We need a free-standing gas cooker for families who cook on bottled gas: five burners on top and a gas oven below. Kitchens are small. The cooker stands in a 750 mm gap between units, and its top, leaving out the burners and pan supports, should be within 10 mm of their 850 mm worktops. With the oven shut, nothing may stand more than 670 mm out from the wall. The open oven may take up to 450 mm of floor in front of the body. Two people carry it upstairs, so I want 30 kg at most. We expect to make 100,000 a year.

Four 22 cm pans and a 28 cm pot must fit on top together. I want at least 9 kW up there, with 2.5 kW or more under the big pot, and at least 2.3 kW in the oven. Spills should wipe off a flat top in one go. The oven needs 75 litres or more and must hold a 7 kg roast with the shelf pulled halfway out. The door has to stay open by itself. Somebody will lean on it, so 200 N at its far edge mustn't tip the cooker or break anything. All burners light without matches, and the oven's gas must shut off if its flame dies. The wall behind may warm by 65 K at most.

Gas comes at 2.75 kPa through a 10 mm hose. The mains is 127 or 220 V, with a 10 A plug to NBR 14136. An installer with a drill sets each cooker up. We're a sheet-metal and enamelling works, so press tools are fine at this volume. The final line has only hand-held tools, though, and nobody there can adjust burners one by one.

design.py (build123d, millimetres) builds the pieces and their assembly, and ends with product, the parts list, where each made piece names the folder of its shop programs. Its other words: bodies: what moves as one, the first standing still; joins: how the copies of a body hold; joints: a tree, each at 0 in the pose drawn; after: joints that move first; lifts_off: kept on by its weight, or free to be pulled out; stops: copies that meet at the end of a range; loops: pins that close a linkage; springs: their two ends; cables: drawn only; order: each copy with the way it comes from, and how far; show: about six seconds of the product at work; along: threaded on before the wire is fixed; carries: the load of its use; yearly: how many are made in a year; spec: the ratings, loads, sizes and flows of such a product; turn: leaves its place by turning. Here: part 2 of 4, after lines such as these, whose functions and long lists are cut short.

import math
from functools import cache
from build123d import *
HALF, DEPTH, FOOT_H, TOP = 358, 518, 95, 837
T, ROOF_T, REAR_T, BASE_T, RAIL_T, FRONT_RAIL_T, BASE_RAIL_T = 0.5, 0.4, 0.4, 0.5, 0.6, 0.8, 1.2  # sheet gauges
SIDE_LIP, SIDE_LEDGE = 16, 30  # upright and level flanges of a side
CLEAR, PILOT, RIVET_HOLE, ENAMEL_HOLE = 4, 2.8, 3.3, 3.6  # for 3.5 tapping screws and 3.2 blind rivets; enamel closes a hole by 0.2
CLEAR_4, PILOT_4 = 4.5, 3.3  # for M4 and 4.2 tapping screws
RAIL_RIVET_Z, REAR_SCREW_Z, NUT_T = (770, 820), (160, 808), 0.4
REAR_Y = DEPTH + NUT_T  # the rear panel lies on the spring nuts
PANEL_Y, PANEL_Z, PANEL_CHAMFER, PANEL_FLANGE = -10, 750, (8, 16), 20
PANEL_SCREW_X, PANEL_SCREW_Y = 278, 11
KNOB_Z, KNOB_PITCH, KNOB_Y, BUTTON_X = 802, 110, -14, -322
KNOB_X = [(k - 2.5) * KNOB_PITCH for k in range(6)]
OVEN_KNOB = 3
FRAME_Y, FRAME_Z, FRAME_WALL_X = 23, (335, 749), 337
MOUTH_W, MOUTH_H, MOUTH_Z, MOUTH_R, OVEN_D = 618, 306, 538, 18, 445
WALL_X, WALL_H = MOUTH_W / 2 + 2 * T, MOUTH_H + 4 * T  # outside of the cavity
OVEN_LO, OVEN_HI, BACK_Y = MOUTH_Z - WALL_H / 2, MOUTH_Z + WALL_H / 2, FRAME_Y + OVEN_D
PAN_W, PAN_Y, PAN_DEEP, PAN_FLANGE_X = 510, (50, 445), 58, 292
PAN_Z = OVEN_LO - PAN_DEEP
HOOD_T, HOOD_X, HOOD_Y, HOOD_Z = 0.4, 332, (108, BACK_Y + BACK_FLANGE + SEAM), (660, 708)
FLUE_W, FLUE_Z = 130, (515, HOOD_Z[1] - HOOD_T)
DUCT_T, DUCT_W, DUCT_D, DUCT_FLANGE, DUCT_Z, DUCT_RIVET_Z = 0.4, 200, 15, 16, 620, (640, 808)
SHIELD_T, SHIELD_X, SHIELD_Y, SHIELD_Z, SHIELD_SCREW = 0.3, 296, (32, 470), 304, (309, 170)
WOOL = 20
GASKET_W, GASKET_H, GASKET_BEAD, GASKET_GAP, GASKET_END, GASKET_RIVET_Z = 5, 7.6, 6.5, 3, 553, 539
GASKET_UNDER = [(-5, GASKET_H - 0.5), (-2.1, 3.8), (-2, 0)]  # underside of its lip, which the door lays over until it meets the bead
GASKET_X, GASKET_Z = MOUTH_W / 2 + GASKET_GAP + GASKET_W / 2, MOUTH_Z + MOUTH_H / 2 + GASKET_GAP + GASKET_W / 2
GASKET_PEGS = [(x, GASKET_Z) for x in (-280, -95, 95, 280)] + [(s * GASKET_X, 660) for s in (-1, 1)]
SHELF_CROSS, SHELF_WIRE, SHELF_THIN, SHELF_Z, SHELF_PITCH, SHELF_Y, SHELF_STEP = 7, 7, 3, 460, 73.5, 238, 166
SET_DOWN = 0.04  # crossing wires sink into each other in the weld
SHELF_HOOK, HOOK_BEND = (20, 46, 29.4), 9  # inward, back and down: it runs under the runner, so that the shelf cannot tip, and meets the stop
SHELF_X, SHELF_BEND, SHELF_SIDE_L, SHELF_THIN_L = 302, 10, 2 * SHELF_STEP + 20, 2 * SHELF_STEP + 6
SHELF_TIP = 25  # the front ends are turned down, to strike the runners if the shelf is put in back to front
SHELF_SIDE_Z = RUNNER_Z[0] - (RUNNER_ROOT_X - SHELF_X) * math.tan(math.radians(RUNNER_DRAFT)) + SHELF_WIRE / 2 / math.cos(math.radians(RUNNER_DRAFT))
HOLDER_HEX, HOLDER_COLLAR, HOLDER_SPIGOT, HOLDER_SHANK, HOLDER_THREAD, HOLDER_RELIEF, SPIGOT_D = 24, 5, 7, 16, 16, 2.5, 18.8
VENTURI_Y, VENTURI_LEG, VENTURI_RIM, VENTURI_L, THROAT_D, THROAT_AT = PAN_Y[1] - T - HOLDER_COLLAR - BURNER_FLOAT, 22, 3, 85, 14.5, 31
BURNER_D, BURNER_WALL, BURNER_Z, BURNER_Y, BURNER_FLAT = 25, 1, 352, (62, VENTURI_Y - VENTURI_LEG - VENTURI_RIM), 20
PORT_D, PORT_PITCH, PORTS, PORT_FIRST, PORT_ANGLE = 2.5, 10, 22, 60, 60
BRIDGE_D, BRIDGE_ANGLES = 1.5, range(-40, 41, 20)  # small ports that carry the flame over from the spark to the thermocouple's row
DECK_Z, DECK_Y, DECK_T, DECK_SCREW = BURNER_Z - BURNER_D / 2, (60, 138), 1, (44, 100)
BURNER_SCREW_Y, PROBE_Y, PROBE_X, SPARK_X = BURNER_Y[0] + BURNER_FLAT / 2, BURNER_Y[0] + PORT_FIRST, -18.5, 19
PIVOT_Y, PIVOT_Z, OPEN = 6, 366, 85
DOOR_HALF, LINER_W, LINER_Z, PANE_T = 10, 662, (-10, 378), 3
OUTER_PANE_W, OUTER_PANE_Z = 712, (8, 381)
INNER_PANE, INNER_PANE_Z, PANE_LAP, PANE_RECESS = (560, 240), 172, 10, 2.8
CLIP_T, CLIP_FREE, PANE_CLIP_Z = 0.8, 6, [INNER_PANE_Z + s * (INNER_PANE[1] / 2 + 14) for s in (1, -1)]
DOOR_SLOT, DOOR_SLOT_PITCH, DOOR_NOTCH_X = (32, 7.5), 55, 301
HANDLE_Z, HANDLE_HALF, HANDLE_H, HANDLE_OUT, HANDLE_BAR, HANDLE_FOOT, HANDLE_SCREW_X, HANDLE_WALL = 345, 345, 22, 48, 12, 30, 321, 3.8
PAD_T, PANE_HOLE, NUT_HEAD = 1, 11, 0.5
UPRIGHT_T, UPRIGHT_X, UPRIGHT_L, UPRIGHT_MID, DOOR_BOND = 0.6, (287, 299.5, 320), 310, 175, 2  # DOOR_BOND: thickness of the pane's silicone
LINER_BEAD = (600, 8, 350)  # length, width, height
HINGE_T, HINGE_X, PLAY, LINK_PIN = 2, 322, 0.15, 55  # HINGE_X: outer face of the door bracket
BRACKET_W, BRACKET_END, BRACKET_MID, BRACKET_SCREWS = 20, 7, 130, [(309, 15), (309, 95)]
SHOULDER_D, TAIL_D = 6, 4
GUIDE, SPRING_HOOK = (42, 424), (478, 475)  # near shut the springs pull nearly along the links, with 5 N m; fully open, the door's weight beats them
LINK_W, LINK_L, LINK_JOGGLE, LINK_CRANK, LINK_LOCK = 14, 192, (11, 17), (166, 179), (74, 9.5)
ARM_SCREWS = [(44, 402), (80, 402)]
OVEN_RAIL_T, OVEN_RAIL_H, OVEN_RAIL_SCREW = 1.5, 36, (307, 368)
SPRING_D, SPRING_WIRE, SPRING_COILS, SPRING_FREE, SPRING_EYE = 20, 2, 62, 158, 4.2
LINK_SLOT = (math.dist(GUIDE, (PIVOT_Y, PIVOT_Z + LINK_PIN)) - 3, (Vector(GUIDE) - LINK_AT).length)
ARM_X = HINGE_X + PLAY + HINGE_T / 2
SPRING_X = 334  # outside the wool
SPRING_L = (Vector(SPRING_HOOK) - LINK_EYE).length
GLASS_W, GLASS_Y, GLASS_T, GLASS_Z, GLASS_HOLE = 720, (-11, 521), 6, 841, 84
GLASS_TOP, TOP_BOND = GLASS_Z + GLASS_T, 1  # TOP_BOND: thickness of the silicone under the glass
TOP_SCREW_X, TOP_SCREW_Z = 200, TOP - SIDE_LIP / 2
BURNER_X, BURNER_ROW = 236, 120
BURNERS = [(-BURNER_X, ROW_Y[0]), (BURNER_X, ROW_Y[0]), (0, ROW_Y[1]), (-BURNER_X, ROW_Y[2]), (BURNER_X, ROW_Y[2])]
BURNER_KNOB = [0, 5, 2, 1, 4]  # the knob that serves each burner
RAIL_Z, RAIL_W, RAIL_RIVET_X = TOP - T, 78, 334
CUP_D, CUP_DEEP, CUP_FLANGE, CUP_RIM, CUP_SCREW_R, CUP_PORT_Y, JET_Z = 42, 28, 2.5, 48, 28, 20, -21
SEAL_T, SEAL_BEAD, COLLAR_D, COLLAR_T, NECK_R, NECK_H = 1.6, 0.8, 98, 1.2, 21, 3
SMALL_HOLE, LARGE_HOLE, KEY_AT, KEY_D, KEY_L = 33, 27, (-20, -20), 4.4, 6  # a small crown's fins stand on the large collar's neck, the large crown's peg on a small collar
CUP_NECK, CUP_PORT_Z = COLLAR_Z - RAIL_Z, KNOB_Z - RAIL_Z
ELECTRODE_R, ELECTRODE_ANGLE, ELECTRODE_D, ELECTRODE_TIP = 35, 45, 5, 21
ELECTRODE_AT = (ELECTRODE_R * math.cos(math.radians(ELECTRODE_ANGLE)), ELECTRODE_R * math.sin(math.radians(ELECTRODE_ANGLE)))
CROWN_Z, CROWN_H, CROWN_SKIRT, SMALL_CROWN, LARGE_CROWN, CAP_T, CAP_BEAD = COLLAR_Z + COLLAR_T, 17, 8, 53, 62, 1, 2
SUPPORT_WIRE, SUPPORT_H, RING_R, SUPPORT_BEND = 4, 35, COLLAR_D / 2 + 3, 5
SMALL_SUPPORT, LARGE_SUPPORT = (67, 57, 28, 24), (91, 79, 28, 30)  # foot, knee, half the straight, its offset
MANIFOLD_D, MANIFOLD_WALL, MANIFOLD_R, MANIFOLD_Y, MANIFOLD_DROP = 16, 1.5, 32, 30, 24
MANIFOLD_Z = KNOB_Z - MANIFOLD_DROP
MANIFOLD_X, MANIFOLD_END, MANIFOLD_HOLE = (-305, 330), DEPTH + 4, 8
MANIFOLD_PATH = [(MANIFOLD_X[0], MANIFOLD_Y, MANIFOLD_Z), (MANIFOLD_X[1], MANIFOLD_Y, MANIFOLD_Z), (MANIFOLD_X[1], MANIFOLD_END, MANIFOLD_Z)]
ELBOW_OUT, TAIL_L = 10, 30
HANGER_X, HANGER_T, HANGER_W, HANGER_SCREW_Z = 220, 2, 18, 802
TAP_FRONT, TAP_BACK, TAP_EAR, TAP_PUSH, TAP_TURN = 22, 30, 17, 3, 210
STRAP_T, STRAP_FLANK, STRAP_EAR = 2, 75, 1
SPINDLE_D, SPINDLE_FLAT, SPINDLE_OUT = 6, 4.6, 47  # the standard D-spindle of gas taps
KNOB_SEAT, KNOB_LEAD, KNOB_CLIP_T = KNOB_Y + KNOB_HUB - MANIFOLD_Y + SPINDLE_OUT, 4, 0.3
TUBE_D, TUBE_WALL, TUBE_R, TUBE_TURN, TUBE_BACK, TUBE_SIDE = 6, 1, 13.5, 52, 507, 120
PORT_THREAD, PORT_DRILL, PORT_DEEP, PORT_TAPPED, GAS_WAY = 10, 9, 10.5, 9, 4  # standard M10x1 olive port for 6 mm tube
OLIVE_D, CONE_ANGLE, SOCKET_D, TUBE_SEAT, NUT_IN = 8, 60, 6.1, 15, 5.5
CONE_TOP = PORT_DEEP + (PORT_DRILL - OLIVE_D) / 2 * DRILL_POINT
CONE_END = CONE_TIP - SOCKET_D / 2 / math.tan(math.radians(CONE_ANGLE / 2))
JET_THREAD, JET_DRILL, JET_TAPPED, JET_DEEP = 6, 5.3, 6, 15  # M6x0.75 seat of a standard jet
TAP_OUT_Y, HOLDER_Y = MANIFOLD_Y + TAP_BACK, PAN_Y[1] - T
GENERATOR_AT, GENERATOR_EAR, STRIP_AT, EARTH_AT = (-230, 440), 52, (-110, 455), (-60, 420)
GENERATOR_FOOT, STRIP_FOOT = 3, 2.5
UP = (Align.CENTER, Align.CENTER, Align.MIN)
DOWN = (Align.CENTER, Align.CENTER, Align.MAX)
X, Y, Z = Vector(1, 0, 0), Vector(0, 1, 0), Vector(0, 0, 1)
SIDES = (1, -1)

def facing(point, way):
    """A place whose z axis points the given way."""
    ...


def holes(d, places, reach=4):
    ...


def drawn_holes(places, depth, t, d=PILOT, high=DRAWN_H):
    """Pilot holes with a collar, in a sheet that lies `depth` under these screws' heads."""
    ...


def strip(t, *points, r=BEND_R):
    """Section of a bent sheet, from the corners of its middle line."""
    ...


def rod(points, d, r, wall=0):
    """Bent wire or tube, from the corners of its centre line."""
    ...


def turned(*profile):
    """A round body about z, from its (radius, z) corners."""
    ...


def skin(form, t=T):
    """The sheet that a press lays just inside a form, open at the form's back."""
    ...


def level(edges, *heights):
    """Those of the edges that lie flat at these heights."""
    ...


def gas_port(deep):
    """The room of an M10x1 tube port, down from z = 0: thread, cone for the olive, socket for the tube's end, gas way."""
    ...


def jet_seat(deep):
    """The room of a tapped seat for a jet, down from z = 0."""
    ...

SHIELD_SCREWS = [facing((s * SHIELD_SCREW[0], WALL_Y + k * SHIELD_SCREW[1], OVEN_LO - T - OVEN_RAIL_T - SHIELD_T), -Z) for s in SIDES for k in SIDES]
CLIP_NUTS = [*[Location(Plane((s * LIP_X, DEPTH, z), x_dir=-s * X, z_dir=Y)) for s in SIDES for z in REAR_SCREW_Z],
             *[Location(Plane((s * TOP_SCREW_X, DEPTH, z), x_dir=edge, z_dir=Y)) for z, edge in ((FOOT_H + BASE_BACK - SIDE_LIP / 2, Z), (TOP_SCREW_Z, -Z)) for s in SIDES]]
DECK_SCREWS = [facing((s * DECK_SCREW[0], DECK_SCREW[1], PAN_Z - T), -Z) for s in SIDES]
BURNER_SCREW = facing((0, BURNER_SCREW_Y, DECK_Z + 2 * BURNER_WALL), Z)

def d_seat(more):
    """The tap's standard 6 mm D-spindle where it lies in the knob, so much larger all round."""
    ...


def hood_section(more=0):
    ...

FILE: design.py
def make_heat_shield():
    """Bright sheet under and round the burner pan; the flame's air comes in at its back and is warmed on the way."""
    t, x, (front, back) = SHIELD_T, SHIELD_X, SHIELD_Y
    top, edge = OVEN_LO - T - OVEN_RAIL_T - t / 2, SHIELD_SCREW[0] + 8
    with BuildPart() as shield:
        with BuildSketch(Plane.XZ.offset(-front - 2.5)):
            add(strip(t, (-edge, top), (-x, top), (-x, SHIELD_Z), (x, SHIELD_Z), (x, top), (edge, top), r=2 * t))
        extrude(amount=front - back + 5)
        with BuildSketch(Plane.YZ):
            add(strip(t, (front, top - 8), (front, SHIELD_Z), (back, SHIELD_Z), (back, SHIELD_Z + 15), r=2 * t))
        extrude(amount=x - 2.5, both=True)
        holes(CLEAR_4, SHIELD_SCREWS)
        holes(22, [(at, PROBE_Y, SHIELD_Z) for at in (PROBE_X, SPARK_X)])
    return shield.part

def make_right_oven_rail():
    """Carries the cavity between front frame and rear panel, receives the hinge arm and anchors the spring."""
    t, (hook_y, hook_z), (screw_x, screw_z) = OVEN_RAIL_T, SPRING_HOOK, OVEN_RAIL_SCREW
    x, z, front, back, post = HINGE_X + PLAY - t / 2, OVEN_LO - T - t / 2, FRAME_Y + 4, DEPTH - 8, hook_y + 8
    with BuildPart() as rail:
        with BuildSketch(Plane.XZ.offset(-front)):
            add(strip(t, (PAN_FLANGE_X - 16, z), (x, z), (x, hook_z), (SPRING_X + 5, hook_z), r=t))
        extrude(amount=front - back)
        with BuildSketch(Plane.YZ) as outline:
            Polygon((front, z - 2), (back, z - 2), (back, hook_z + 2), (post, hook_z + 2), (post, hook_z - 8), (post - 40, z + OVEN_RAIL_H), (front, z + OVEN_RAIL_H), align=None)
            fillet(outline.vertices().filter_by_position(Axis.Y, z, hook_z), 3)
        extrude(amount=HALF, mode=Mode.INTERSECT)
        with BuildSketch(Plane.XY.offset(hook_z)):
            with Locations((SPRING_X, post)):
                SlotCenterToCenter(2 * (post - hook_y), 10, rotation=90)
        extrude(amount=t / 2, both=True)
        for root, y in ((front + 5, FRAME_Y + T + t / 2), (back - 5, REAR_Y - t / 2)):  # tabs, close beside the upstand
            with BuildSketch(Plane.YZ.offset(screw_x)):
                add(strip(t, (root, z), (y, z), (y, screw_z - 8), r=t))
            extrude(amount=12, both=True)
        drawn_holes([facing((x + t / 2, *p), X) for p in ARM_SCREWS], 0, t, PILOT_4)
        holes(SPRING_EYE, [(SPRING_X, *SPRING_HOOK)])
        drawn_holes([facing((screw_x, REAR_Y, screw_z), Y)], 0, t)
        drawn_holes(SHIELD_SCREWS[:2], SHIELD_T, t)
    return rail.part


def make_left_oven_rail():
    return mirror(make_right_oven_rail(), Plane.YZ)


def round_the_mouth(*section):
    with BuildPart() as bead:
        with BuildLine() as way:
            FilletPolyline((GASKET_X, GASKET_END), (GASKET_X, GASKET_Z), (-GASKET_X, GASKET_Z), (-GASKET_X, GASKET_END), radius=MOUTH_R + GASKET_GAP + GASKET_W / 2)
        with BuildSketch(Plane((GASKET_X, GASKET_END, 0), x_dir=X, z_dir=-Y)):
            Polygon(*section, align=None)
        sweep(path=way.wire())
    return bead.part


def make_gasket():
    with BuildPart() as gasket:
        add(round_the_mouth((GASKET_W / 2, 0), (GASKET_W / 2 - 0.2, GASKET_BEAD), (-1, GASKET_BEAD), (-1.3, 4), (-4.5, GASKET_H), *GASKET_UNDER))
        with BuildSketch():
            with Locations(*[(s * GASKET_X, GASKET_RIVET_Z) for s in SIDES]):
                Circle(3.5)
                Rectangle(3.6, GASKET_END - GASKET_RIVET_Z + 1, align=(Align.CENTER, Align.MIN))
        extrude(amount=1)
        holes(RIVET_HOLE, [(s * GASKET_X, GASKET_RIVET_Z) for s in SIDES])
        with Locations(*GASKET_PEGS):
            add(turned((0, 0), (0, -4), (1, -4), (1.9, -T - 0.1), (1.45, -T - 0.1), (1.45, 0)))
    return gasket.part


def make_blanket():
    """Lies on cavity and hood; the rails and its ties squeeze it to half beside the hinges."""
    low, thin, thick, top, front, back = OVEN_LO + 10, HINGE_X - OVEN_RAIL_T, WALL_X + WOOL, HOOD_Z[1] + WOOL, FRAME_Y + 5, HOOD_Y[1]
    half = [(thin, low), (thin, SPRING_HOOK[1] + 20), (thick, SPRING_HOOK[1] + 35), (thick, HOOD_Z[0] - 10), (HOOD_X + WOOL - 2, HOOD_Z[1] - 10), (HOOD_X + WOOL - 2, top)]
    with BuildPart() as blanket:
        with BuildSketch(Plane.XZ.offset(-front)) as section:
            Polygon(*half, *[(-x, z) for x, z in half[::-1]], align=None)
            fillet(section.vertices().group_by(Axis.Y)[-1], WOOL)
        extrude(amount=front - back - WOOL)
        Box(2 * WALL_X, 2 * back, 2 * (OVEN_HI + ROOF_T), mode=Mode.SUBTRACT)
        extrude(Plane.XZ * hood_section(0.5), amount=-back - 1, mode=Mode.SUBTRACT)
        Box(2 * HALF, 2 * ARM_SCREWS[1][0] + 16, 2 * ARM_SCREWS[1][1] + 16, mode=Mode.SUBTRACT)
        with Locations((0, back, sum(FLUE_Z) / 2)):
            Box(FLUE_W + 2, 50, FLUE_Z[1] - FLUE_Z[0] + 2, mode=Mode.SUBTRACT)
    return blanket.part


def shelf_path():
    drop = SHELF_SIDE_Z + (SHELF_WIRE + SHELF_CROSS) / 2 - SET_DOWN - SHELF_Z
    half = [(SHELF_X + 2.5, 0, drop), (SHELF_X - 10, 0, drop), (SHELF_X - 26, 0, 0)]
    return half + [(-x, y, z) for x, y, z in half[::-1]]


def make_shelf_cross_wire():
    return rod(shelf_path(), SHELF_CROSS, SHELF_BEND)


def shelf_side_path(side):
    (inward, back, down), end = SHELF_HOOK, SHELF_SIDE_L / 2
    return [(0, -end, -SHELF_TIP), (0, -end, 0), (0, end, 0), (-side * inward, end, 0), (-side * inward, end + back, -down), (2 * side, end + back, -down)]


def make_right_shelf_wire():
    return rod(shelf_side_path(1), SHELF_WIRE, HOOK_BEND)


def make_left_shelf_wire():
    return rod(shelf_side_path(-1), SHELF_WIRE, HOOK_BEND)


def make_shelf_thin_wire():
    with BuildPart() as wire:
        Cylinder(SHELF_THIN / 2, SHELF_THIN_L)
    return wire.part


# ---- Oven burner

def make_oven_burner():
    """A ported tube along z, pressed shut at z = 0; its open end is crimped on the venturi."""
    r, length, wide = BURNER_D / 2, BURNER_Y[1] - BURNER_Y[0], math.pi * (BURNER_D - BURNER_WALL) / 2 + BURNER_WALL
    round_at = BURNER_FLAT + 1.2 * BURNER_D
    with BuildPart() as burner:
        with BuildSketch(Plane.XY.offset(BURNER_FLAT)):
            with Locations((0, r - BURNER_WALL)):
                SlotOverall(wide, 2 * BURNER_WALL)
        extrude(amount=-BURNER_FLAT)
        with BuildSketch(Plane.XY.offset(round_at)):
            Circle(r)
            Circle(r - BURNER_WALL, mode=Mode.SUBTRACT)
        extrude(amount=length - round_at)
        loft([Pos(0, r - BURNER_WALL, BURNER_FLAT) * Face(Wire.make_ellipse(wide / 2, BURNER_WALL)), Pos(0, 0, round_at) * Face(Wire.make_circle(r))])
        loft([Pos(0, r - 2 * BURNER_WALL, BURNER_FLAT + 3) * Face(Wire.make_ellipse(wide / 2 - 3, BURNER_WALL)), Pos(0, 0, round_at) * Face(Wire.make_circle(r - BURNER_WALL))], mode=Mode.SUBTRACT)
        holes(CLEAR, [facing((0, r, BURNER_FLAT / 2), Y)])
        holes(PORT_D, [Rot(0, 0, s * PORT_ANGLE) * facing((0, -r, PORT_FIRST + k * PORT_PITCH), Y) for s in SIDES for k in range(PORTS)], 2)
        holes(BRIDGE_D, [Rot(0, 0, turn) * facing((0, -r, PORT_FIRST), Y) for turn in BRIDGE_ANGLES], 2)
    return burner.part


def make_venturi():
    """z runs into the burner from the tips of three legs, which slide on the jet holder's spigot; the jet draws its air between them."""
    leg, rim, r, bore, throat = VENTURI_LEG, VENTURI_LEG + VENTURI_RIM, BURNER_D / 2, BURNER_D / 2 - BURNER_WALL, THROAT_D / 2
    with BuildPart() as venturi:
        add(turned((SPIGOT_D / 2 + 0.3, 0), (r - 0.6, 0), (r, leg), (r - 0.1, rim), (bore, rim), (bore - 0.04, rim + 4), (bore - 0.2, rim + 5), (bore - 1.1, VENTURI_L), (bore - 2.4, VENTURI_L),
                   (throat, THROAT_AT), (throat + 0.4, leg + 3), (SPIGOT_D / 2 - 0.3, leg)))
        with BuildSketch(Plane.XY.offset(-0.1)):
            with PolarLocations(r - 3, 3):
                Rectangle(10, 13.5)
        extrude(amount=leg + 0.1, taper=2, mode=Mode.SUBTRACT)
        with Locations((r - 1, 0, leg)):
            Box(2, 3, VENTURI_RIM - 0.4, align=UP)  # land for the gate
    return venturi.part

def make_burner_bracket():
    low, high, foot = PAN_Z + DECK_T / 2, DECK_Z - DECK_T / 2, DECK_SCREW[0]
    with BuildPart() as bracket:
        with BuildSketch(Plane.XZ.offset(-DECK_Y[0])):
            add(strip(DECK_T, (-foot - 8, low), (10 - foot, low), (10 - foot, high), (foot - 10, high), (foot - 10, low), (foot + 8, low)))
        extrude(amount=DECK_Y[0] - DECK_Y[1])
        drawn_holes(DECK_SCREWS, T, DECK_T)
        drawn_holes([BURNER_SCREW], 2 * BURNER_WALL, DECK_T)
        holes(6.5, [(PROBE_X, PROBE_Y, DECK_Z)])
        holes(ELECTRODE_D + 0.2, [(SPARK_X, PROBE_Y, DECK_Z)])
    return bracket.part

def make_jet_holder():
    """z runs into the burner from the collar's seat on the pan."""
    r, top, spigot = HOLDER_THREAD / 2, HOLDER_COLLAR + HOLDER_SPIGOT, SPIGOT_D / 2
    with BuildPart() as holder:
        with BuildSketch():
            RegularPolygon(HOLDER_HEX / 2, 6, major_radius=False)
        extrude(amount=HOLDER_COLLAR)
        add(turned((0, -HOLDER_SHANK), (r - 1, -HOLDER_SHANK), (r, 1 - HOLDER_SHANK), (r, -HOLDER_RELIEF), (r - 1.1, -HOLDER_RELIEF), (r - 1.1, 0),
                   (spigot, 0), (spigot, top - 1), (spigot - 1, top), (0, top)))
        with Locations(facing((0, 0, -HOLDER_SHANK), -Z)):
            add(gas_port(HOLDER_SHANK + top), mode=Mode.SUBTRACT)
        add(Pos(0, 0, top) * jet_seat(JET_TAPPED + 3), mode=Mode.SUBTRACT)
    return holder.part


# ---- Door: x across, y toward the oven, z up from the pivot

@cache
def liner_form():
    """Lies with y up the door and z toward the oven."""
    face = DOOR_HALF + T
    with BuildPart() as form:
        with BuildSketch(Plane.XY.offset(face)):
            with Locations((0, sum(LINER_Z) / 2)):
                RectangleRounded(LINER_W, LINER_Z[1] - LINER_Z[0], 6)
        extrude(amount=-2 * DOOR_HALF - 3)
        fillet(level(form.edges(), face), 2.5)
        with BuildSketch(Plane.XY.offset(face)):
            with Locations((0, INNER_PANE_Z)):
                RectangleRounded(INNER_PANE[0] + 8.4, INNER_PANE[1] + 8.4, 18.2)
        extrude(amount=-PANE_RECESS, taper=45, mode=Mode.SUBTRACT)
        fillet(level(form.edges(Select.LAST), face, face - PANE_RECESS), 2.5)
        with BuildSketch(Plane.XY.offset(face)):
            with Locations((0, LINER_BEAD[2])):
                SlotOverall(*LINER_BEAD[:2])
        extrude(amount=-1.5, taper=45, mode=Mode.SUBTRACT)
        fillet(level(form.edges(Select.LAST), face, face - 1.5), 1.5)
    return form.part


def liner_edge_holes():
    with BuildSketch() as cut:
        with Locations((0, -0.5)), GridLocations(DOOR_SLOT_PITCH, 0, 10, 1):
            SlotOverall(*DOOR_SLOT)
        with Locations(*[(s * DOOR_NOTCH_X, 1 - DOOR_HALF) for s in SIDES]):
            RectangleRounded(30, 13, 4)
        with Locations(*[(x, DOOR_HALF - 4.5) for x in (-294, -165, 0, 165, 294)]):
            Circle(1.5)
    return cut.sketch


def make_door_liner():
    with BuildPart() as liner:
        add(skin(liner_form()))
        split(bisect_by=Plane.XY.offset(T - DOOR_HALF))
        with BuildSketch():
            with Locations((0, INNER_PANE_Z)):
                RectangleRounded(INNER_PANE[0] - 2 * PANE_LAP, INNER_PANE[1] - 2 * PANE_LAP, 10)
            with Locations(*[(s * (HINGE_X + 6), 0) for s in SIDES]):
                RectangleRounded(24, 2 * (LINK_PIN + 20), 3)  # the hinge stands in these corners
            with Locations(*[(s * HINGE_X, LINER_Z[0]) for s in SIDES]):
                RectangleRounded(2 * BRACKET_W + 36, 10, 2)  # and its bracket slides out here
        extrude(amount=2 * DOOR_HALF, both=True, mode=Mode.SUBTRACT)
        with BuildSketch(Plane.XZ.offset(-LINER_Z[1] - 1)):
            add(liner_edge_holes())
        extrude(amount=3, mode=Mode.SUBTRACT)
        with BuildSketch(Plane.XZ.offset(-LINER_Z[0] - 2)):
            with GridLocations(DOOR_SLOT_PITCH, 0, 10, 1):
                SlotOverall(*DOOR_SLOT)  # cooling air comes in
        extrude(amount=3, mode=Mode.SUBTRACT)
        holes(CLEAR, [(s * x, z, DOOR_HALF) for s in SIDES for x, z in BRACKET_SCREWS])
        holes(CLEAR_4, [(s * HANDLE_SCREW_X, HANDLE_Z, DOOR_HALF) for s in SIDES])
        holes(6.2, [(0, z, DOOR_HALF) for z in PANE_CLIP_Z])
    return liner.part


def make_door_upright():
    """Welded in the liner: it carries the outer pane, and makes the pocket by which the door slides onto a hinge's bracket."""
    t, (inner, web, outer) = UPRIGHT_T, UPRIGHT_X
    near, far = DOOR_HALF - t / 2, DOOR_BOND + t / 2 - DOOR_HALF
    with BuildPart() as upright:
        with BuildSketch():
            add(strip(t, (inner, near), (web, near), (web, far), (outer, far)))
        extrude(amount=UPRIGHT_L / 2, both=True)
    return upright.part


def make_pane_bead():
    with BuildPart() as bead:
        with Locations(((UPRIGHT_X[1] + UPRIGHT_X[2]) / 2 + 1, DOOR_BOND / 2 - DOOR_HALF)):
            Box(14, DOOR_BOND, UPRIGHT_L - 10)
    return bead.part


def make_outer_pane():
    with BuildPart() as pane:
        with BuildSketch(Plane.XZ.offset(DOOR_HALF)):
            with Locations((0, sum(OUTER_PANE_Z) / 2)):
                RectangleRounded(OUTER_PANE_W, OUTER_PANE_Z[1] - OUTER_PANE_Z[0], 2)
            with Locations(*[(s * HANDLE_SCREW_X, HANDLE_Z) for s in SIDES]):
                Circle(PANE_HOLE / 2, mode=Mode.SUBTRACT)
        extrude(amount=PANE_T)
    return pane.part


def make_inner_pane():
    with BuildPart() as pane:
        with BuildSketch():
            RectangleRounded(*INNER_PANE, 14)
        extrude(amount=PANE_T)
    return pane.part


def make_pane_clip():
    """An arched leaf, bent CLIP_FREE degrees further than it sits, so that it presses the pane with about 40 N."""
    with BuildPart() as clip:
        with BuildSketch(Plane.YZ):
            add(strip(CLIP_T, (6, CLIP_T / 2), (-6, CLIP_T / 2), (-14, 2.1), (-24, PANE_T - PANE_RECESS - NUT_HEAD + CLIP_T / 2), r=4 * CLIP_T))
        extrude(amount=7, both=True)
        holes(CLEAR_4, [(0, 0)])
    return clip.part


def handle_bow(inset, inner=False):
    """Plan of the handle out to its front, or to its back: y runs away from the glass."""
    half, out, r = (HANDLE_HALF - HANDLE_FOOT, HANDLE_OUT - HANDLE_BAR, 16) if inner else (HANDLE_HALF - inset, HANDLE_OUT - inset, 26 - inset)
    with BuildSketch() as plan:
        with BuildLine():
            Polyline((6 - half, out - 8), (-half, 0), (-half, -1), (half, -1), (half, 0), (half - 6, out - 8))
            ThreePointArc((half - 6, out - 8), (0, out), (6 - half, out - 8))
        make_face()
        fillet(plan.vertices().group_by(Axis.Y)[-1], r)
    return plan.sketch


def handle_body(inset):
    """The handle's outside (inset 0) or its hollow, with draft away from the glass."""
    with BuildPart() as body:
        extrude(handle_bow(inset), amount=HANDLE_H, both=True)
        with BuildSketch(Plane.ZY):
            Trapezoid(HANDLE_H - 2 * inset, HANDLE_OUT + 1, 88.5, align=(Align.CENTER, Align.MIN))
        extrude(amount=HANDLE_HALF + 1, both=True, mode=Mode.INTERSECT)
        fillet([e for e in body.edges() if e.center().Y > 1 and abs(e.center().Z) > 1], 4.3 - inset)
    return body.part


def make_handle():
    screws, through = [facing((s * HANDLE_SCREW_X, 0, 0), Y) for s in SIDES], PAD_T + PANE_T
    with BuildPart() as handle:
        add(handle_body(0))
        add(handle_body(HANDLE_WALL), mode=Mode.SUBTRACT)
        with BuildSketch(Plane.XZ.offset(-HANDLE_OUT)):
            RectangleRounded(2 * HANDLE_SCREW_X - 50, 3.6, 1.5)  # rib
        extrude(amount=22, taper=1.5)
        extrude(handle_bow(0, inner=True), amount=HANDLE_H, both=True, mode=Mode.SUBTRACT)
        with Locations(*screws):  # bosses that pass through the glass and bear on the spacers
            add(turned((0, 0), (4.25, 0), (4.65, 45), (0, 45)))
        add(handle_body(0), mode=Mode.INTERSECT)
        with Locations(*screws):
            add(turned((0, -through), (4.2, -through), (4.25, 0), (0, 0)))
            add(turned((0, -through), (1.85, -through), (1.5, 36), (0, 36)), mode=Mode.SUBTRACT)
    return handle.part


def make_handle_pad():
    """Lies under a foot of the handle and lines the hole in the pane; z runs into the glass."""
    with BuildPart() as pad:
        with BuildSketch():
            with Locations((HANDLE_HALF - HANDLE_FOOT / 2 - HANDLE_SCREW_X, 0)):
                RectangleRounded(HANDLE_FOOT, HANDLE_H, 1.5)
        extrude(amount=-PAD_T)
        Cylinder(PANE_HOLE / 2 - 0.05, PANE_T - 0.2, align=UP)
        holes(8.6, [(0, 0)])
    return pad.part


def make_spacer():
    return turned((2.15, 0), (4, 0), (4, 2 * DOOR_HALF), (2.15, 2 * DOOR_HALF))


# ---- Hinges: drawn for the right side

def make_door_bracket():
    """The hinge's blade, about its middle, off which the door slides once two screws are out; turned over, it serves the left side."""
    y, x = DOOR_HALF - HINGE_T / 2, HINGE_X - HINGE_T / 2
    with BuildPart() as bracket:
        with BuildSketch():
            add(strip(HINGE_T, (x, DOOR_BOND + UPRIGHT_T + PLAY - DOOR_HALF), (x, y), (HINGE_X - BRACKET_W, y), r=1.6))
        extrude(amount=BRACKET_MID + BRACKET_END, both=True)
        holes(TAIL_D + 0.1, [facing((x, 0, s * (z - BRACKET_MID)), X) for s in SIDES for z in (0, LINK_PIN)])
        holes(PILOT, [facing((at, y, s * (z - BRACKET_MID)), Y) for s in SIDES for at, z in BRACKET_SCREWS])
    return bracket.part


def make_hinge_arm():
    (gy, gz), (sy, sz), r = GUIDE, ARM_SCREWS[1], 7
    with BuildPart() as arm:
        with BuildSketch(Plane.YZ) as outline:
            Polygon((PIVOT_Y, PIVOT_Z - r), (gy, PIVOT_Z - r), (sy + 9, sz - 10), (sy + 9, sz + 10), (gy + 10, gz + 8), (gy - 9, gz + 8), (gy - 12, PIVOT_Z + 20),
                    (FRAME_Y - 4, PIVOT_Z + r), (PIVOT_Y, PIVOT_Z + r), align=None)
            fillet(outline.vertices().filter_by_position(Axis.X, PIVOT_Y + 1, DEPTH), 5)
            with Locations((PIVOT_Y, PIVOT_Z)):
                Circle(r)
        extrude(amount=HINGE_T / 2, both=True)
        holes(SHOULDER_D + 0.2, [facing((0, PIVOT_Y, PIVOT_Z), X)])
        holes(TAIL_D + 0.1, [facing((0, *GUIDE), X)])
        holes(CLEAR_4, [facing((0, *p), X) for p in ARM_SCREWS])
    return arm.part


def make_hinge_link():
    """x runs from the door pin to the spring's eye; it is joggled past the arm, and again at its tail. Slot and rivets get high-temperature grease."""
    (near, far), step, (lock, off), tail = LINK_SLOT, HINGE_T + PLAY, LINK_LOCK, SPRING_X - ARM_X
    with BuildPart() as link:
        with BuildSketch(Plane.XZ):
            add(strip(HINGE_T, (-LINK_W, 0), (LINK_JOGGLE[0], 0), (LINK_JOGGLE[1], step), (LINK_CRANK[0], step), (LINK_CRANK[1], tail), (LINK_L + LINK_W, tail), r=1.5 * HINGE_T))
        extrude(amount=2 * LINK_W, both=True)
        with BuildSketch() as plan:
            Polygon((lock - 30, 0), (lock, -off - 7), (lock + 30, 0), (lock, off + 7), align=None)
            fillet(plan.vertices().filter_by_position(Axis.X, lock - 1, lock + 1), 6)
            with Locations(((far + 4) / 2, 0)):
                SlotCenterToCenter(far + 4, LINK_W)
            with Locations(((far + LINK_L) / 2, 0)):
                SlotCenterToCenter(LINK_L - far, 10)
            with Locations(((near + far) / 2 - 0.05, 0)):
                SlotCenterToCenter(far - near - 0.1, SHOULDER_D + 0.2, mode=Mode.SUBTRACT)
            Circle(SHOULDER_D / 2 + 0.1, mode=Mode.SUBTRACT)
            with Locations((LINK_L, 0)):
                Circle(SPRING_EYE / 2, mode=Mode.SUBTRACT)
            with Locations((lock, off), (lock, -off)):
                Circle(1.6, mode=Mode.SUBTRACT)  # a 3 mm pin here bears on the frame and holds the hinge open while the door is off
        extrude(amount=2 * tail, both=True, mode=Mode.INTERSECT)
    return link.part


def rivet_head():
    """Shoulder and head, from the shoulder's seat at z = 0."""
    grip, r = HINGE_T + 2 * PLAY, SHOULDER_D / 2
    return [(r, 0), (r, grip), (5, grip), (5, grip + 1.3), (4.5, grip + 1.8), (0, grip + 1.8)]


def make_shoulder_rivet():
    return turned((0, -HINGE_T - 1.2), (2.6, -HINGE_T - 1.2), (3, -HINGE_T), (TAIL_D / 2, -HINGE_T), (TAIL_D / 2, 0), *rivet_head())


def make_door_spring():
    r = SPRING_D / 2
    return turned((r - SPRING_WIRE, 0), (r, 0), (r, SPRING_L), (r - SPRING_WIRE, SPRING_L))


# ---- Cooktop

@cache
def top_frame_form():
    front, back = PANEL_Y + 3, DEPTH
    with BuildPart() as form:
        with BuildSketch():
            with Locations((0, (front + back) / 2)):
                RectangleRounded(2 * HALF - 4, back - front, 8)
        extrude(amount=TOP_SCREW_Z - 10 - GLASS_Z + TOP_BOND)
        fillet(level(form.edges(), 0), 2)
    return form.part


def make_top_frame():
    top = GLASS_Z - TOP_BOND
    skirt = top - TOP - 0.05
    with BuildPart() as frame:
        add(skin(top_frame_form()))
        with BuildSketch(Plane.XY.offset(-skirt)):
            Rectangle(4 * HALF, 4 * DEPTH)
            with Locations((0, DEPTH)):
                Rectangle(2 * TOP_SCREW_X + 40, 10, mode=Mode.SUBTRACT)  # the rear skirt stays long, inside the rear panel, for two screws
        extrude(amount=-40, mode=Mode.SUBTRACT)
        split(bisect_by=Plane.XY.offset(TOP_SCREW_Z - SIDE_LIP / 2 - top))
        with BuildSketch():
            with Locations((0, DEPTH / 2)):
                RectangleRounded(2 * HALF - 64, DEPTH - 48, 20)
        extrude(amount=-1, mode=Mode.SUBTRACT)
        holes(CLEAR_4, [Pos(0, 0, -top) * p for p in CLIP_NUTS[6:]])
        holes(10, [(s * PANEL_SCREW_X, PANEL_SCREW_Y) for s in SIDES])
    return frame.part


def make_top_bead():
    with BuildPart() as bead:
        with BuildSketch():
            with Locations((0, (PANEL_Y + 3 + DEPTH) / 2)):
                RectangleRounded(2 * HALF - 12, DEPTH - PANEL_Y - 11, 12)
                RectangleRounded(2 * HALF - 28, DEPTH - PANEL_Y - 27, 4, mode=Mode.SUBTRACT)
        extrude(amount=-TOP_BOND)
    return bead.part


def make_top_glass():
    with BuildPart() as glass:
        with BuildSketch():
            with Locations((0, sum(GLASS_Y) / 2)):
                RectangleRounded(GLASS_W, GLASS_Y[1] - GLASS_Y[0], 6)
        extrude(amount=GLASS_T)
        chamfer(level(glass.edges(), 0, GLASS_T), 0.7)
        holes(GLASS_HOLE, BURNERS, 2 * GLASS_T)
    return glass.part


def make_burner_rail():
    """Pierced for three cups, so that one rail serves every row."""
    y, z = RAIL_W / 2 - RAIL_T / 2, -RAIL_T / 2
    with BuildPart() as rail:
        with BuildSketch(Plane.YZ):
            add(strip(RAIL_T, (-y, -14), (-y, z), (y, z), (y, -14)))
        extrude(amount=HALF - SIDE_LIP - 0.5, both=True)
        seats = (-BURNER_X, 0, BURNER_X)
        holes(CUP_D + 2, [(x, 0) for x in seats])
        holes(12, [(x + ELECTRODE_AT[0], ELECTRODE_AT[1]) for x in seats])
        holes(CLEAR, [(x, s * CUP_SCREW_R) for x in seats for s in SIDES])
        holes(RIVET_HOLE, [(s * RAIL_RIVET_X, 0) for s in SIDES])
    return rail.part


@cache
def cup_casting():
    """z = 0 is the flange's seat on the rail; its rim carries the lower seal, and the glass touches no metal."""
    r = CUP_D / 2
    with BuildPart() as cup:
        with BuildSketch():
            Circle(CUP_RIM)
            Circle(CUP_RIM - 8, mode=Mode.SUBTRACT)
            Circle(r + 4)
            Rectangle(2 * CUP_RIM, 8)  # land for the gate
            for turn in (0, 90):
                Rectangle(2 * CUP_RIM - 8, 14, rotation=turn)
            with Locations(Rot(0, 0, ELECTRODE_ANGLE) * Pos(CUP_RIM / 2, 0)):
                Rectangle(CUP_RIM - 8, 12)
        extrude(amount=CUP_FLANGE)
        add(turned((0, -CUP_DEEP), (r - 2.5, -CUP_DEEP), (r - 1, 1.5 - CUP_DEEP), (r, 0), (r + 0.6, 0), (r + 0.2, CUP_NECK), (0, CUP_NECK)))
        with BuildSketch():  # keel for the gas port and the jet
            with Locations((0, CUP_PORT_Y / 2 - 3)):
                RectangleRounded(15.6, CUP_PORT_Y + 7.2, 1.5)
        extrude(amount=CUP_PORT_Z - 7, taper=1)
        with PolarLocations(CUP_SCREW_R, 4):
            add(turned((0, 0), (4.5, 0), (4, CUP_NECK), (0, CUP_NECK)))
        with Locations(*[(s * CUP_SCREW_R, 0) for s in SIDES]):  # for the collar's screws
            add(turned((0, 0), (1.25, 0), (1.55, CUP_NECK), (0, CUP_NECK)), mode=Mode.SUBTRACT)
        with Locations(*[(0, s * CUP_SCREW_R) for s in SIDES]):  # for the screws from under the rail
            add(turned((0, 0), (1.55, 0), (1.3, 9.5), (0, 9.5)), mode=Mode.SUBTRACT)
        add(turned((0, JET_Z), (5, JET_Z), (5.5, 2 - CUP_DEEP), (r - 4, 2 - CUP_DEEP), (r - 3, 3 - CUP_DEEP), (r - 1.7, CUP_NECK), (0, CUP_NECK)), mode=Mode.SUBTRACT)
        holes(ELECTRODE_D + 0.2, [ELECTRODE_AT])
        holes(8, [(s * 12.3, 0, -CUP_DEEP) for s in SIDES])  # primary air
    return cup.part


def make_burner_cup():
    with BuildPart() as cup:
        add(cup_casting())
        with Locations(facing((0, CUP_PORT_Y, CUP_PORT_Z), Y)):
            add(gas_port(CUP_PORT_Y), mode=Mode.SUBTRACT)
        add(Pos(0, 0, JET_Z) * jet_seat(JET_DEEP), mode=Mode.SUBTRACT)
    return cup.part


@cache
def collar_form():
    with BuildPart() as form:
        add(turned((0, -4), (COLLAR_D / 2 + 5, -4), (COLLAR_D / 2 + 5, COLLAR_T), (NECK_R, COLLAR_T), (NECK_R - NECK_H, COLLAR_T + NECK_H), (0, COLLAR_T + NECK_H)))
        fillet([e for e in level(form.edges(), COLLAR_T, COLLAR_T + NECK_H) if e.radius < COLLAR_D / 2], 3 * COLLAR_T)
    return form.part


def collar(hole, *keys):
    """Its neck stiffens it and keeps spills out of the cup."""
    with BuildPart() as ring:
        add(skin(collar_form(), COLLAR_T))
        Cylinder(COLLAR_D / 2, 10, align=UP, mode=Mode.INTERSECT)
        holes(hole, [(0, 0, NECK_H)])
        holes(CLEAR, [(s * CUP_SCREW_R, 0) for s in SIDES])
        holes(ELECTRODE_D + 1.5, [ELECTRODE_AT])
        for key in keys:
            holes(KEY_D + 0.4, [key])
    return ring.part


def make_collar():
    return collar(SMALL_HOLE)


def make_large_collar():
    return collar(LARGE_HOLE, KEY_AT)


def make_collar_seal():
    """One on each face of the glass (z = 0), centred by its spigot in the hole; only the narrow bead is squeezed, with about 200 N."""
    hole, bead, top, spigot = GLASS_HOLE / 2, CUP_RIM - 2.5, SEAL_T + SEAL_BEAD, GLASS_T / 2 - 0.3
    return turned((hole - 1.5, -spigot), (hole - 0.2, -spigot), (hole, 0), (CUP_RIM, 0), (CUP_RIM, SEAL_T), (bead + 0.7, SEAL_T), (bead + 0.3, top), (bead - 0.3, top), (bead - 0.7, SEAL_T), (hole - 1.5, SEAL_T))

def crown(d, ports, hole):
    """z = 0 is the skirt's seat on the collar; air passes the skirt's windows and is drawn up the venturi."""
    r, floor, skirt = d / 2, CROWN_SKIRT + 2, NECK_R + 1.5
    with BuildPart() as head:
        add(turned((5.5, -22), (7.3, -22), (8.8, CROWN_SKIRT), (skirt - 0.5, CROWN_SKIRT), (skirt, 0), (skirt + 1.8, 0), (skirt + 2.2, CROWN_SKIRT), (r, CROWN_SKIRT),
                   (r, floor + 0.5), (r - 0.3, CROWN_H), (r - 2.6, CROWN_H), (r - 3.2, floor), (6.9, floor)))
        with BuildSketch(Plane.XY.offset(-0.1)):
            with PolarLocations(skirt + 1, 4, 45):
                Rectangle(8, 18)
        extrude(amount=CROWN_SKIRT - 1.5, taper=4, mode=Mode.SUBTRACT)
        with BuildSketch(Plane.XY.offset(CROWN_SKIRT)):
            with PolarLocations((hole / 2 + 7) / 2, 4):
                Rectangle(hole / 2 - 7, 2.4)  # fins that centre it in the collar
        extrude(amount=-CROWN_SKIRT - 3, taper=2)
        with BuildSketch(Plane.XY.offset(CROWN_H)):
            with PolarLocations(r - 1.5, ports):
                Rectangle(6, 2.1)
        extrude(amount=-5.5, taper=3, mode=Mode.SUBTRACT)
    return head.part


def make_small_crown():
    return crown(SMALL_CROWN, 24, SMALL_HOLE)


def make_large_crown():
    with BuildPart() as head:
        add(crown(LARGE_CROWN, 32, LARGE_HOLE))
        with Locations((*KEY_AT, -KEY_L)):
            Cone(KEY_D / 2 - 0.5, KEY_D / 2, KEY_L + CROWN_SKIRT, align=UP)
    return head.part


def cap_form(crown_d):
    """A flat brim lies on the crown and leaves its ports clear; a bead inside the ring of ports centres it."""
    r, low = crown_d / 2, CAP_T - CAP_BEAD
    with BuildPart() as form:
        add(turned((0, -6), (r + 8, -6), (r + 8, CAP_T), (r - 3.4, CAP_T), (r - 5.4, low), (r - 8.4, low), (r - 13, CAP_T + 0.5), (0, CAP_T + 0.5)))
        fillet([e for e in level(form.edges(), CAP_T, low, CAP_T + 0.5) if e.radius < r], 3)
    return form.part


def cap(crown_d):
    return skin(cap_form(crown_d), CAP_T) & Cylinder(crown_d / 2 + 2.5, 8)


def make_small_cap():
    return cap(SMALL_CROWN)


def make_large_cap():
    return cap(LARGE_CROWN)

def support_path(foot, knee, straight, offset):
    """From the ring out along the glass, up, in over the burner, and back the same way."""
    low, high, start = SUPPORT_WIRE / 2, SUPPORT_H - SUPPORT_WIRE / 2, (RING_R + SUPPORT_WIRE / 2) * math.cos(math.radians(45))
    half = [(start, -start, low), (foot, -foot, low), (knee, -knee, high), (straight, -offset, high)]
    return half + [(-x, y, z) for x, y, z in half[::-1]]


def make_small_support_wire():
    return rod(support_path(*SMALL_SUPPORT), SUPPORT_WIRE, SUPPORT_BEND)


def make_large_support_wire():
    return rod(support_path(*LARGE_SUPPORT), SUPPORT_WIRE, SUPPORT_BEND)


def make_support_ring():
    with BuildPart() as ring:
        Torus(RING_R, SUPPORT_WIRE / 2)
    return ring.part


# ---- Gas supply

def make_manifold():
    with BuildPart() as manifold:
        add(rod(MANIFOLD_PATH, MANIFOLD_D, MANIFOLD_R, MANIFOLD_WALL))
        holes(MANIFOLD_HOLE, [(x, MANIFOLD_Y, MANIFOLD_Z + MANIFOLD_D / 2) for x in KNOB_X])
    return manifold.part


def make_end_cap():
    with BuildPart() as disc:
        Cylinder(MANIFOLD_D / 2, MANIFOLD_WALL, align=UP)
    return disc.part


def make_hanger():
    """Its foot is screwed to a panel at y = 0; its arm is welded on top of the manifold at z = 0."""
    t, screw = HANGER_T, HANGER_SCREW_Z - MANIFOLD_Z - MANIFOLD_D / 2
    with BuildPart() as hanger:
        with BuildSketch(Plane.YZ):
            add(strip(t, (t / 2, screw + 8), (t / 2, t / 2), (MANIFOLD_Y + 8, t / 2), r=t))
        extrude(amount=HANGER_W / 2, both=True)
        holes(PILOT, [facing((0, 0, screw), Y)])
    return hanger.part


def make_tap_strap():
    """About the manifold's axis."""
    t, low, ear = STRAP_T, -MANIFOLD_D / 2 - STRAP_T / 2, -STRAP_EAR - STRAP_T / 2
    flat = -low * math.tan(math.radians(STRAP_FLANK / 2))
    knee = flat + (ear - low) / math.tan(math.radians(STRAP_FLANK))
    with BuildPart() as strap:
        with BuildSketch(Plane.YZ):
            add(strip(t, (-TAP_EAR - 6, ear), (-knee, ear), (-flat, low), (flat, low), (knee, ear), (TAP_EAR + 6, ear), r=t))
        extrude(amount=7, both=True)
        holes(CLEAR_4, [(0, s * TAP_EAR, ear) for s in SIDES])
    return strap.part


def tap_body(magnet):  # its return spring, interlock, simmer bypass and safety valve aren't drawn
    """A saddle tap about the point where its inlet meets its axis, y; the outlet looks back."""
    with BuildPart() as body:
        with Locations(facing((0, -TAP_FRONT, 0), Y)):
            Cylinder(9, TAP_FRONT + TAP_BACK, align=UP)
        Box(14, 18, MANIFOLD_DROP - 2, align=DOWN)
        with Locations((0, 0, 2 - MANIFOLD_DROP)):
            Box(14, 2 * TAP_EAR + 10, 7, align=UP)
        if magnet:
            with Locations(facing((0, -6, 15), Y)):
                Cylinder(7.5, 30, align=UP)
        holes(MANIFOLD_D, [facing((0, 0, -MANIFOLD_DROP), X)], 10)
        with Locations((0, 0, MANIFOLD_D / 2 - MANIFOLD_DROP)):
            Cylinder(MANIFOLD_HOLE / 2 - 0.2, 5)  # spigot in the manifold's hole; the gasket round it isn't drawn
        holes(4, [(0, s * TAP_EAR, 5 - MANIFOLD_DROP) for s in SIDES], 5)
        holes(GAS_WAY, [(0, 0, -MANIFOLD_DROP / 2)], MANIFOLD_DROP / 2)
        holes(10.1, [facing((0, -5, 0), Y)], 13.05)
        holes(SPINDLE_D + 0.1, [facing((0, -TAP_FRONT, 0), Y)], 5)
        with Locations(facing((0, TAP_BACK, 0), Y)):
            add(gas_port(TAP_BACK - 5), mode=Mode.SUBTRACT)
    return body.part


def make_tap_body():
    return tap_body(False)


def make_oven_tap_body():
    return tap_body(True)


def make_tap_plug():
    with BuildPart() as plug:
        with Locations(facing((0, -5, 0), Y)):
            Cylinder(5, 26)
        holes(SPINDLE_D + 0.1, [facing((0, -18, 0), Y)], 8 + TAP_PUSH)
        holes(GAS_WAY, [facing((0, 4, 0), Y)], 7)
        holes(3.5, [facing((-4, 0, 0), X)])  # comes over the inlet at a quarter turn
    return plug.part


def make_tap_spindle():
    with BuildPart() as spindle:
        with Locations(facing((0, -10, 0), -Y)):
            Cylinder(SPINDLE_D / 2, SPINDLE_OUT - 10, align=UP)
        with Locations((0, -SPINDLE_OUT, SPINDLE_FLAT)):
            Box(SPINDLE_D, 24, SPINDLE_D, mode=Mode.SUBTRACT)
    return spindle.part


def feed_path(burner):
    """From its tap back past the cup and round into the cup's port."""
    (x, y), tap = BURNERS[burner], KNOB_X[BURNER_KNOB[burner]]
    return [(0, TAP_OUT_Y - TUBE_SEAT, 0), (0, y + TUBE_TURN, 0), (x - tap, y + TUBE_TURN, 0), (x - tap, y + CUP_PORT_Y - TUBE_SEAT, 0)]


def oven_feed_path():
    x, low = KNOB_X[OVEN_KNOB], BURNER_Z - KNOB_Z
    return [(0, TAP_OUT_Y - TUBE_SEAT, 0), (0, TUBE_BACK, 0), (TUBE_SIDE - x, TUBE_BACK, 0), (TUBE_SIDE - x, TUBE_BACK, low), (-x, TUBE_BACK, low), (-x, HOLDER_Y + HOLDER_SHANK - TUBE_SEAT, low)]


def make_front_tube():
    return rod(feed_path(0), TUBE_D, TUBE_R, TUBE_WALL)


def make_middle_tube():
    return rod(feed_path(2), TUBE_D, TUBE_R, TUBE_WALL)


def make_rear_tube():
    return rod(feed_path(3), TUBE_D, TUBE_R, TUBE_WALL)


def make_oven_tube():
    return rod(oven_feed_path(), TUBE_D, TUBE_R, TUBE_WALL)


# ---- Bought parts

def hexagon(af, z, high):
    with BuildPart() as prism:
        with BuildSketch(Plane.XY.offset(z)):
            RegularPolygon(af / 2, 6, major_radius=False)
        extrude(amount=high)
    return prism.part


def nut(af, high, d):
    with BuildPart() as body:
        add(hexagon(af, 0, high))
        holes(d, [(0, 0)], 2 * high)
    return body.part


def screw(d, length, head, high, tip):
    """A pan head with a cross recess."""
    with BuildPart() as body:
        add(turned((0, -length), (tip[0] / 2, -length), (d / 2, tip[1] - length), (d / 2, 0), (head / 2, 0), (head / 2, high), (0, high)))
        fillet(level(body.edges(), high), 0.45 * high)
        with Locations((0, 0, high), Location((0, 0, high), (0, 0, 90))):
            Box(0.55 * head, 0.2 * d, high, mode=Mode.SUBTRACT)
    return body.part


def make_sheet_screw():
    return screw(3.5, 9.5, 6.6, 2.9, (0.7, 2.8))


def make_collar_screw():
    return screw(3.5, 9.5, 6.6, 2.9, (0.7, 2.8))


def make_hinge_screw():
    """A hexagon head, which a spanner reaches from below once the lower panel is off."""
    return turned((0, -9.5), (0.4, -9.5), (2.1, -6.1), (2.1, 0), (0, 0)) + hexagon(7, 0, 3)


def make_handle_screw():
    return screw(4.2, 38, 8, 3.5, (0.8, 3.4))


def make_foot_screw():
    return screw(4.2, 13, 8, 3.5, (0.8, 3.4))


def make_strip_screw():
    return screw(2, 6, 4, 1.6, (1.5, 0.25))


def make_machine_screw():
    return screw(4, 12, 8, 3.1, (3.1, 0.5))


def make_earth_screw():
    return screw(4, 8, 8, 3.1, (3.1, 0.5))


def blind_rivet(grip):
    return turned((1, -grip - 3.2), (1.7, -grip - 3.2), (2.3, -grip - 1.2), (1.6, -grip), (1.6, 0), (3.35, 0), (3.35, 0.45), (2.2, 1.1), (1, 1.3))


def make_frame_rivet():
    return blind_rivet(2 * T)


def make_rail_rivet():
    return blind_rivet(FRONT_RAIL_T + T)


def make_burner_rivet():
    return blind_rivet(T + RAIL_T)


def make_hood_rivet():
    return blind_rivet(HOOD_T + ROOF_T)


def make_duct_rivet():
    return blind_rivet(DUCT_T + REAR_T)


def make_base_rivet():
    return blind_rivet(BASE_T + T + BASE_RAIL_T)


def make_rivet_nut():
    return turned((2.35, NUT_HEAD), (3.45, NUT_HEAD), (3.45, 0), (2.95, 0), (2.95, -10), (2, -10), (2, -5.5), (2.35, -5.5))


def make_gasket_rivet():
    return blind_rivet(1 + T)


def make_flat_nut():
    with BuildPart() as plate:
        Box(11, 12, NUT_T, align=DOWN)
        with Locations((0, 0, -NUT_T)):
            Cone(2.4, 3.5, 1.2, align=DOWN)
        holes(3.5, [(0, 0)])
    return plate.part


def make_clip_nut():
    """z = 0 is the outside of the flange that it clips onto; x runs to the flange's edge."""
    near, far, fold = NUT_T / 2, -T - NUT_T / 2, SIDE_LIP / 2 + 0.8
    with BuildPart() as clip:
        with BuildSketch(Plane.XZ):
            add(strip(NUT_T, (-5.5, near), (fold, near), (fold, far), (-5.5, far), r=0.15))
        extrude(amount=6, both=True)
        holes(CLEAR_4, [(0, 0)])
        add(Pos(0, 0, -T) * make_flat_nut())
    return clip.part


def make_knob_clip():
    return d_seat(KNOB_CLIP_T) - d_seat(0)


def make_lock_washer():
    with BuildPart() as washer:
        Cylinder(3.8, 0.9, align=UP)
        holes(4.1, [(0, 0)])
        Box(4, 0.5, 2, align=(Align.MAX, Align.CENTER, Align.CENTER), mode=Mode.SUBTRACT)
    return washer.part


def make_tube_nut():
    """With its olive, as tightened; z = 0 is the mouth of the port."""
    r, olive, out = PORT_THREAD / 2, OLIVE_D / 2, 8 - NUT_IN
    with BuildPart() as body:
        add(hexagon(11, out, 5))
        add(turned((0, out), (r, out), (r, -NUT_IN), (olive, -NUT_IN), (olive, -CONE_TOP), (SOCKET_D / 2, -CONE_END), (0, -CONE_END)))
        holes(TUBE_D, [(0, 0)], TUBE_SEAT)
    return body.part


def make_jet(bore):
    with BuildPart() as jet:
        add(hexagon(7, 0, 2.5))
        add(turned((0, -4.5), (2.6, -4.5), (3, -4.1), (3, 2.5), (2.1, 3.5), (0, 3.5)))
        add(turned((0, -4.5), (1.5, -4.5), (1.5, 1.2), (bore / 2, 2.4), (bore / 2, 3.5), (0, 3.5)), mode=Mode.SUBTRACT)
    return jet.part


def make_hose_tail():
    """An elbow for standard 10 mm gas hose, which leaves downward in the gap at the wall, well aside from the flue."""
    barbs = [p for k in range(4) for p in ((5.6, TAIL_L - 20 + 5 * k), (4.9, TAIL_L - 15 + 5 * k))]
    with BuildPart() as tail:
        Cylinder(MANIFOLD_D / 2, ELBOW_OUT + 7, align=UP)
        Cylinder(5, ELBOW_OUT + 5, align=UP, mode=Mode.SUBTRACT)
        with Locations(facing((0, 0, ELBOW_OUT), X)):
            add(turned((0, 5.5), (5, 5.5), (5, TAIL_L - 20), *barbs, (0, TAIL_L)))
            Cylinder(3.75, TAIL_L, align=UP, mode=Mode.SUBTRACT)
    return tail.part


def make_electrode_ceramic():
    r, collar = ELECTRODE_D / 2, CUP_NECK - CUP_FLANGE - 0.6
    return turned((0.6, -18), (r, -18), (r, 0), (4, 0), (4, collar), (r, collar), (r, 15), (0.6, 15))


def make_electrode_wire():
    return rod([(0, 0, -26), (0, 0, ELECTRODE_TIP), (-5, 0, ELECTRODE_TIP)], 1.2, 1.5)


def make_thermocouple():
    """Goes in tip first from below, and its nut over the tip; z = 0 is the top of the bracket."""
    with BuildPart() as probe:
        add(turned((0, -20), (2, -20), (2, -4), (3, -4), (3, 7), (2.2, 7), (2.2, 12), (1.5, 16), (1.5, 31), (0, 32)))
        add(hexagon(8, -DECK_T - 3, 3))
    return probe.part


def make_button_body():
    with BuildPart() as body:
        add(turned((0, -26), (7, -26), (7, -15), (8, -15), (8, 0), (9.5, 0), (9.5, 1.2), (8.7, 2), (7.1, 2), (7.1, -3.1), (0, -3.1)))
        with Locations((-4, 0, -26), (4, 0, -26)):
            Box(0.5, 2.8, 7, align=DOWN)
    return body.part


def make_button():
    with BuildPart() as button:
        add(turned((0, -0.5), (7, -0.5), (7, 5), (0, 5)))
        fillet(level(button.edges(), 5), 1)
    return button.part


def make_generator():
    with BuildPart() as box:
        Box(90, 36, 28, align=UP)
        with BuildSketch():
            SlotCenterToCenter(2 * GENERATOR_EAR, 12)
        extrude(amount=GENERATOR_FOOT)
        with Locations((-10, 0, 28)), GridLocations(12, 0, 6, 1):
            Cylinder(4, 10, align=UP)
        with Locations((38, 0, 28)), GridLocations(0, 14, 1, 2):
            Box(4.8, 0.8, 8, align=UP)
        holes(CLEAR, [(s * GENERATOR_EAR, 0) for s in SIDES])
    return box.part


def make_terminal_strip():
    with BuildPart() as block:
        Box(26, 6, STRIP_FOOT, align=UP)
        with GridLocations(10, 0, 3, 1):
            Box(5.4, 18, 7, align=UP)
            with GridLocations(0, 10, 1, 2):
                Cylinder(2.7, 13, align=UP)
        holes(2.5, [(s * 5, 0) for s in SIDES])
    return block.part
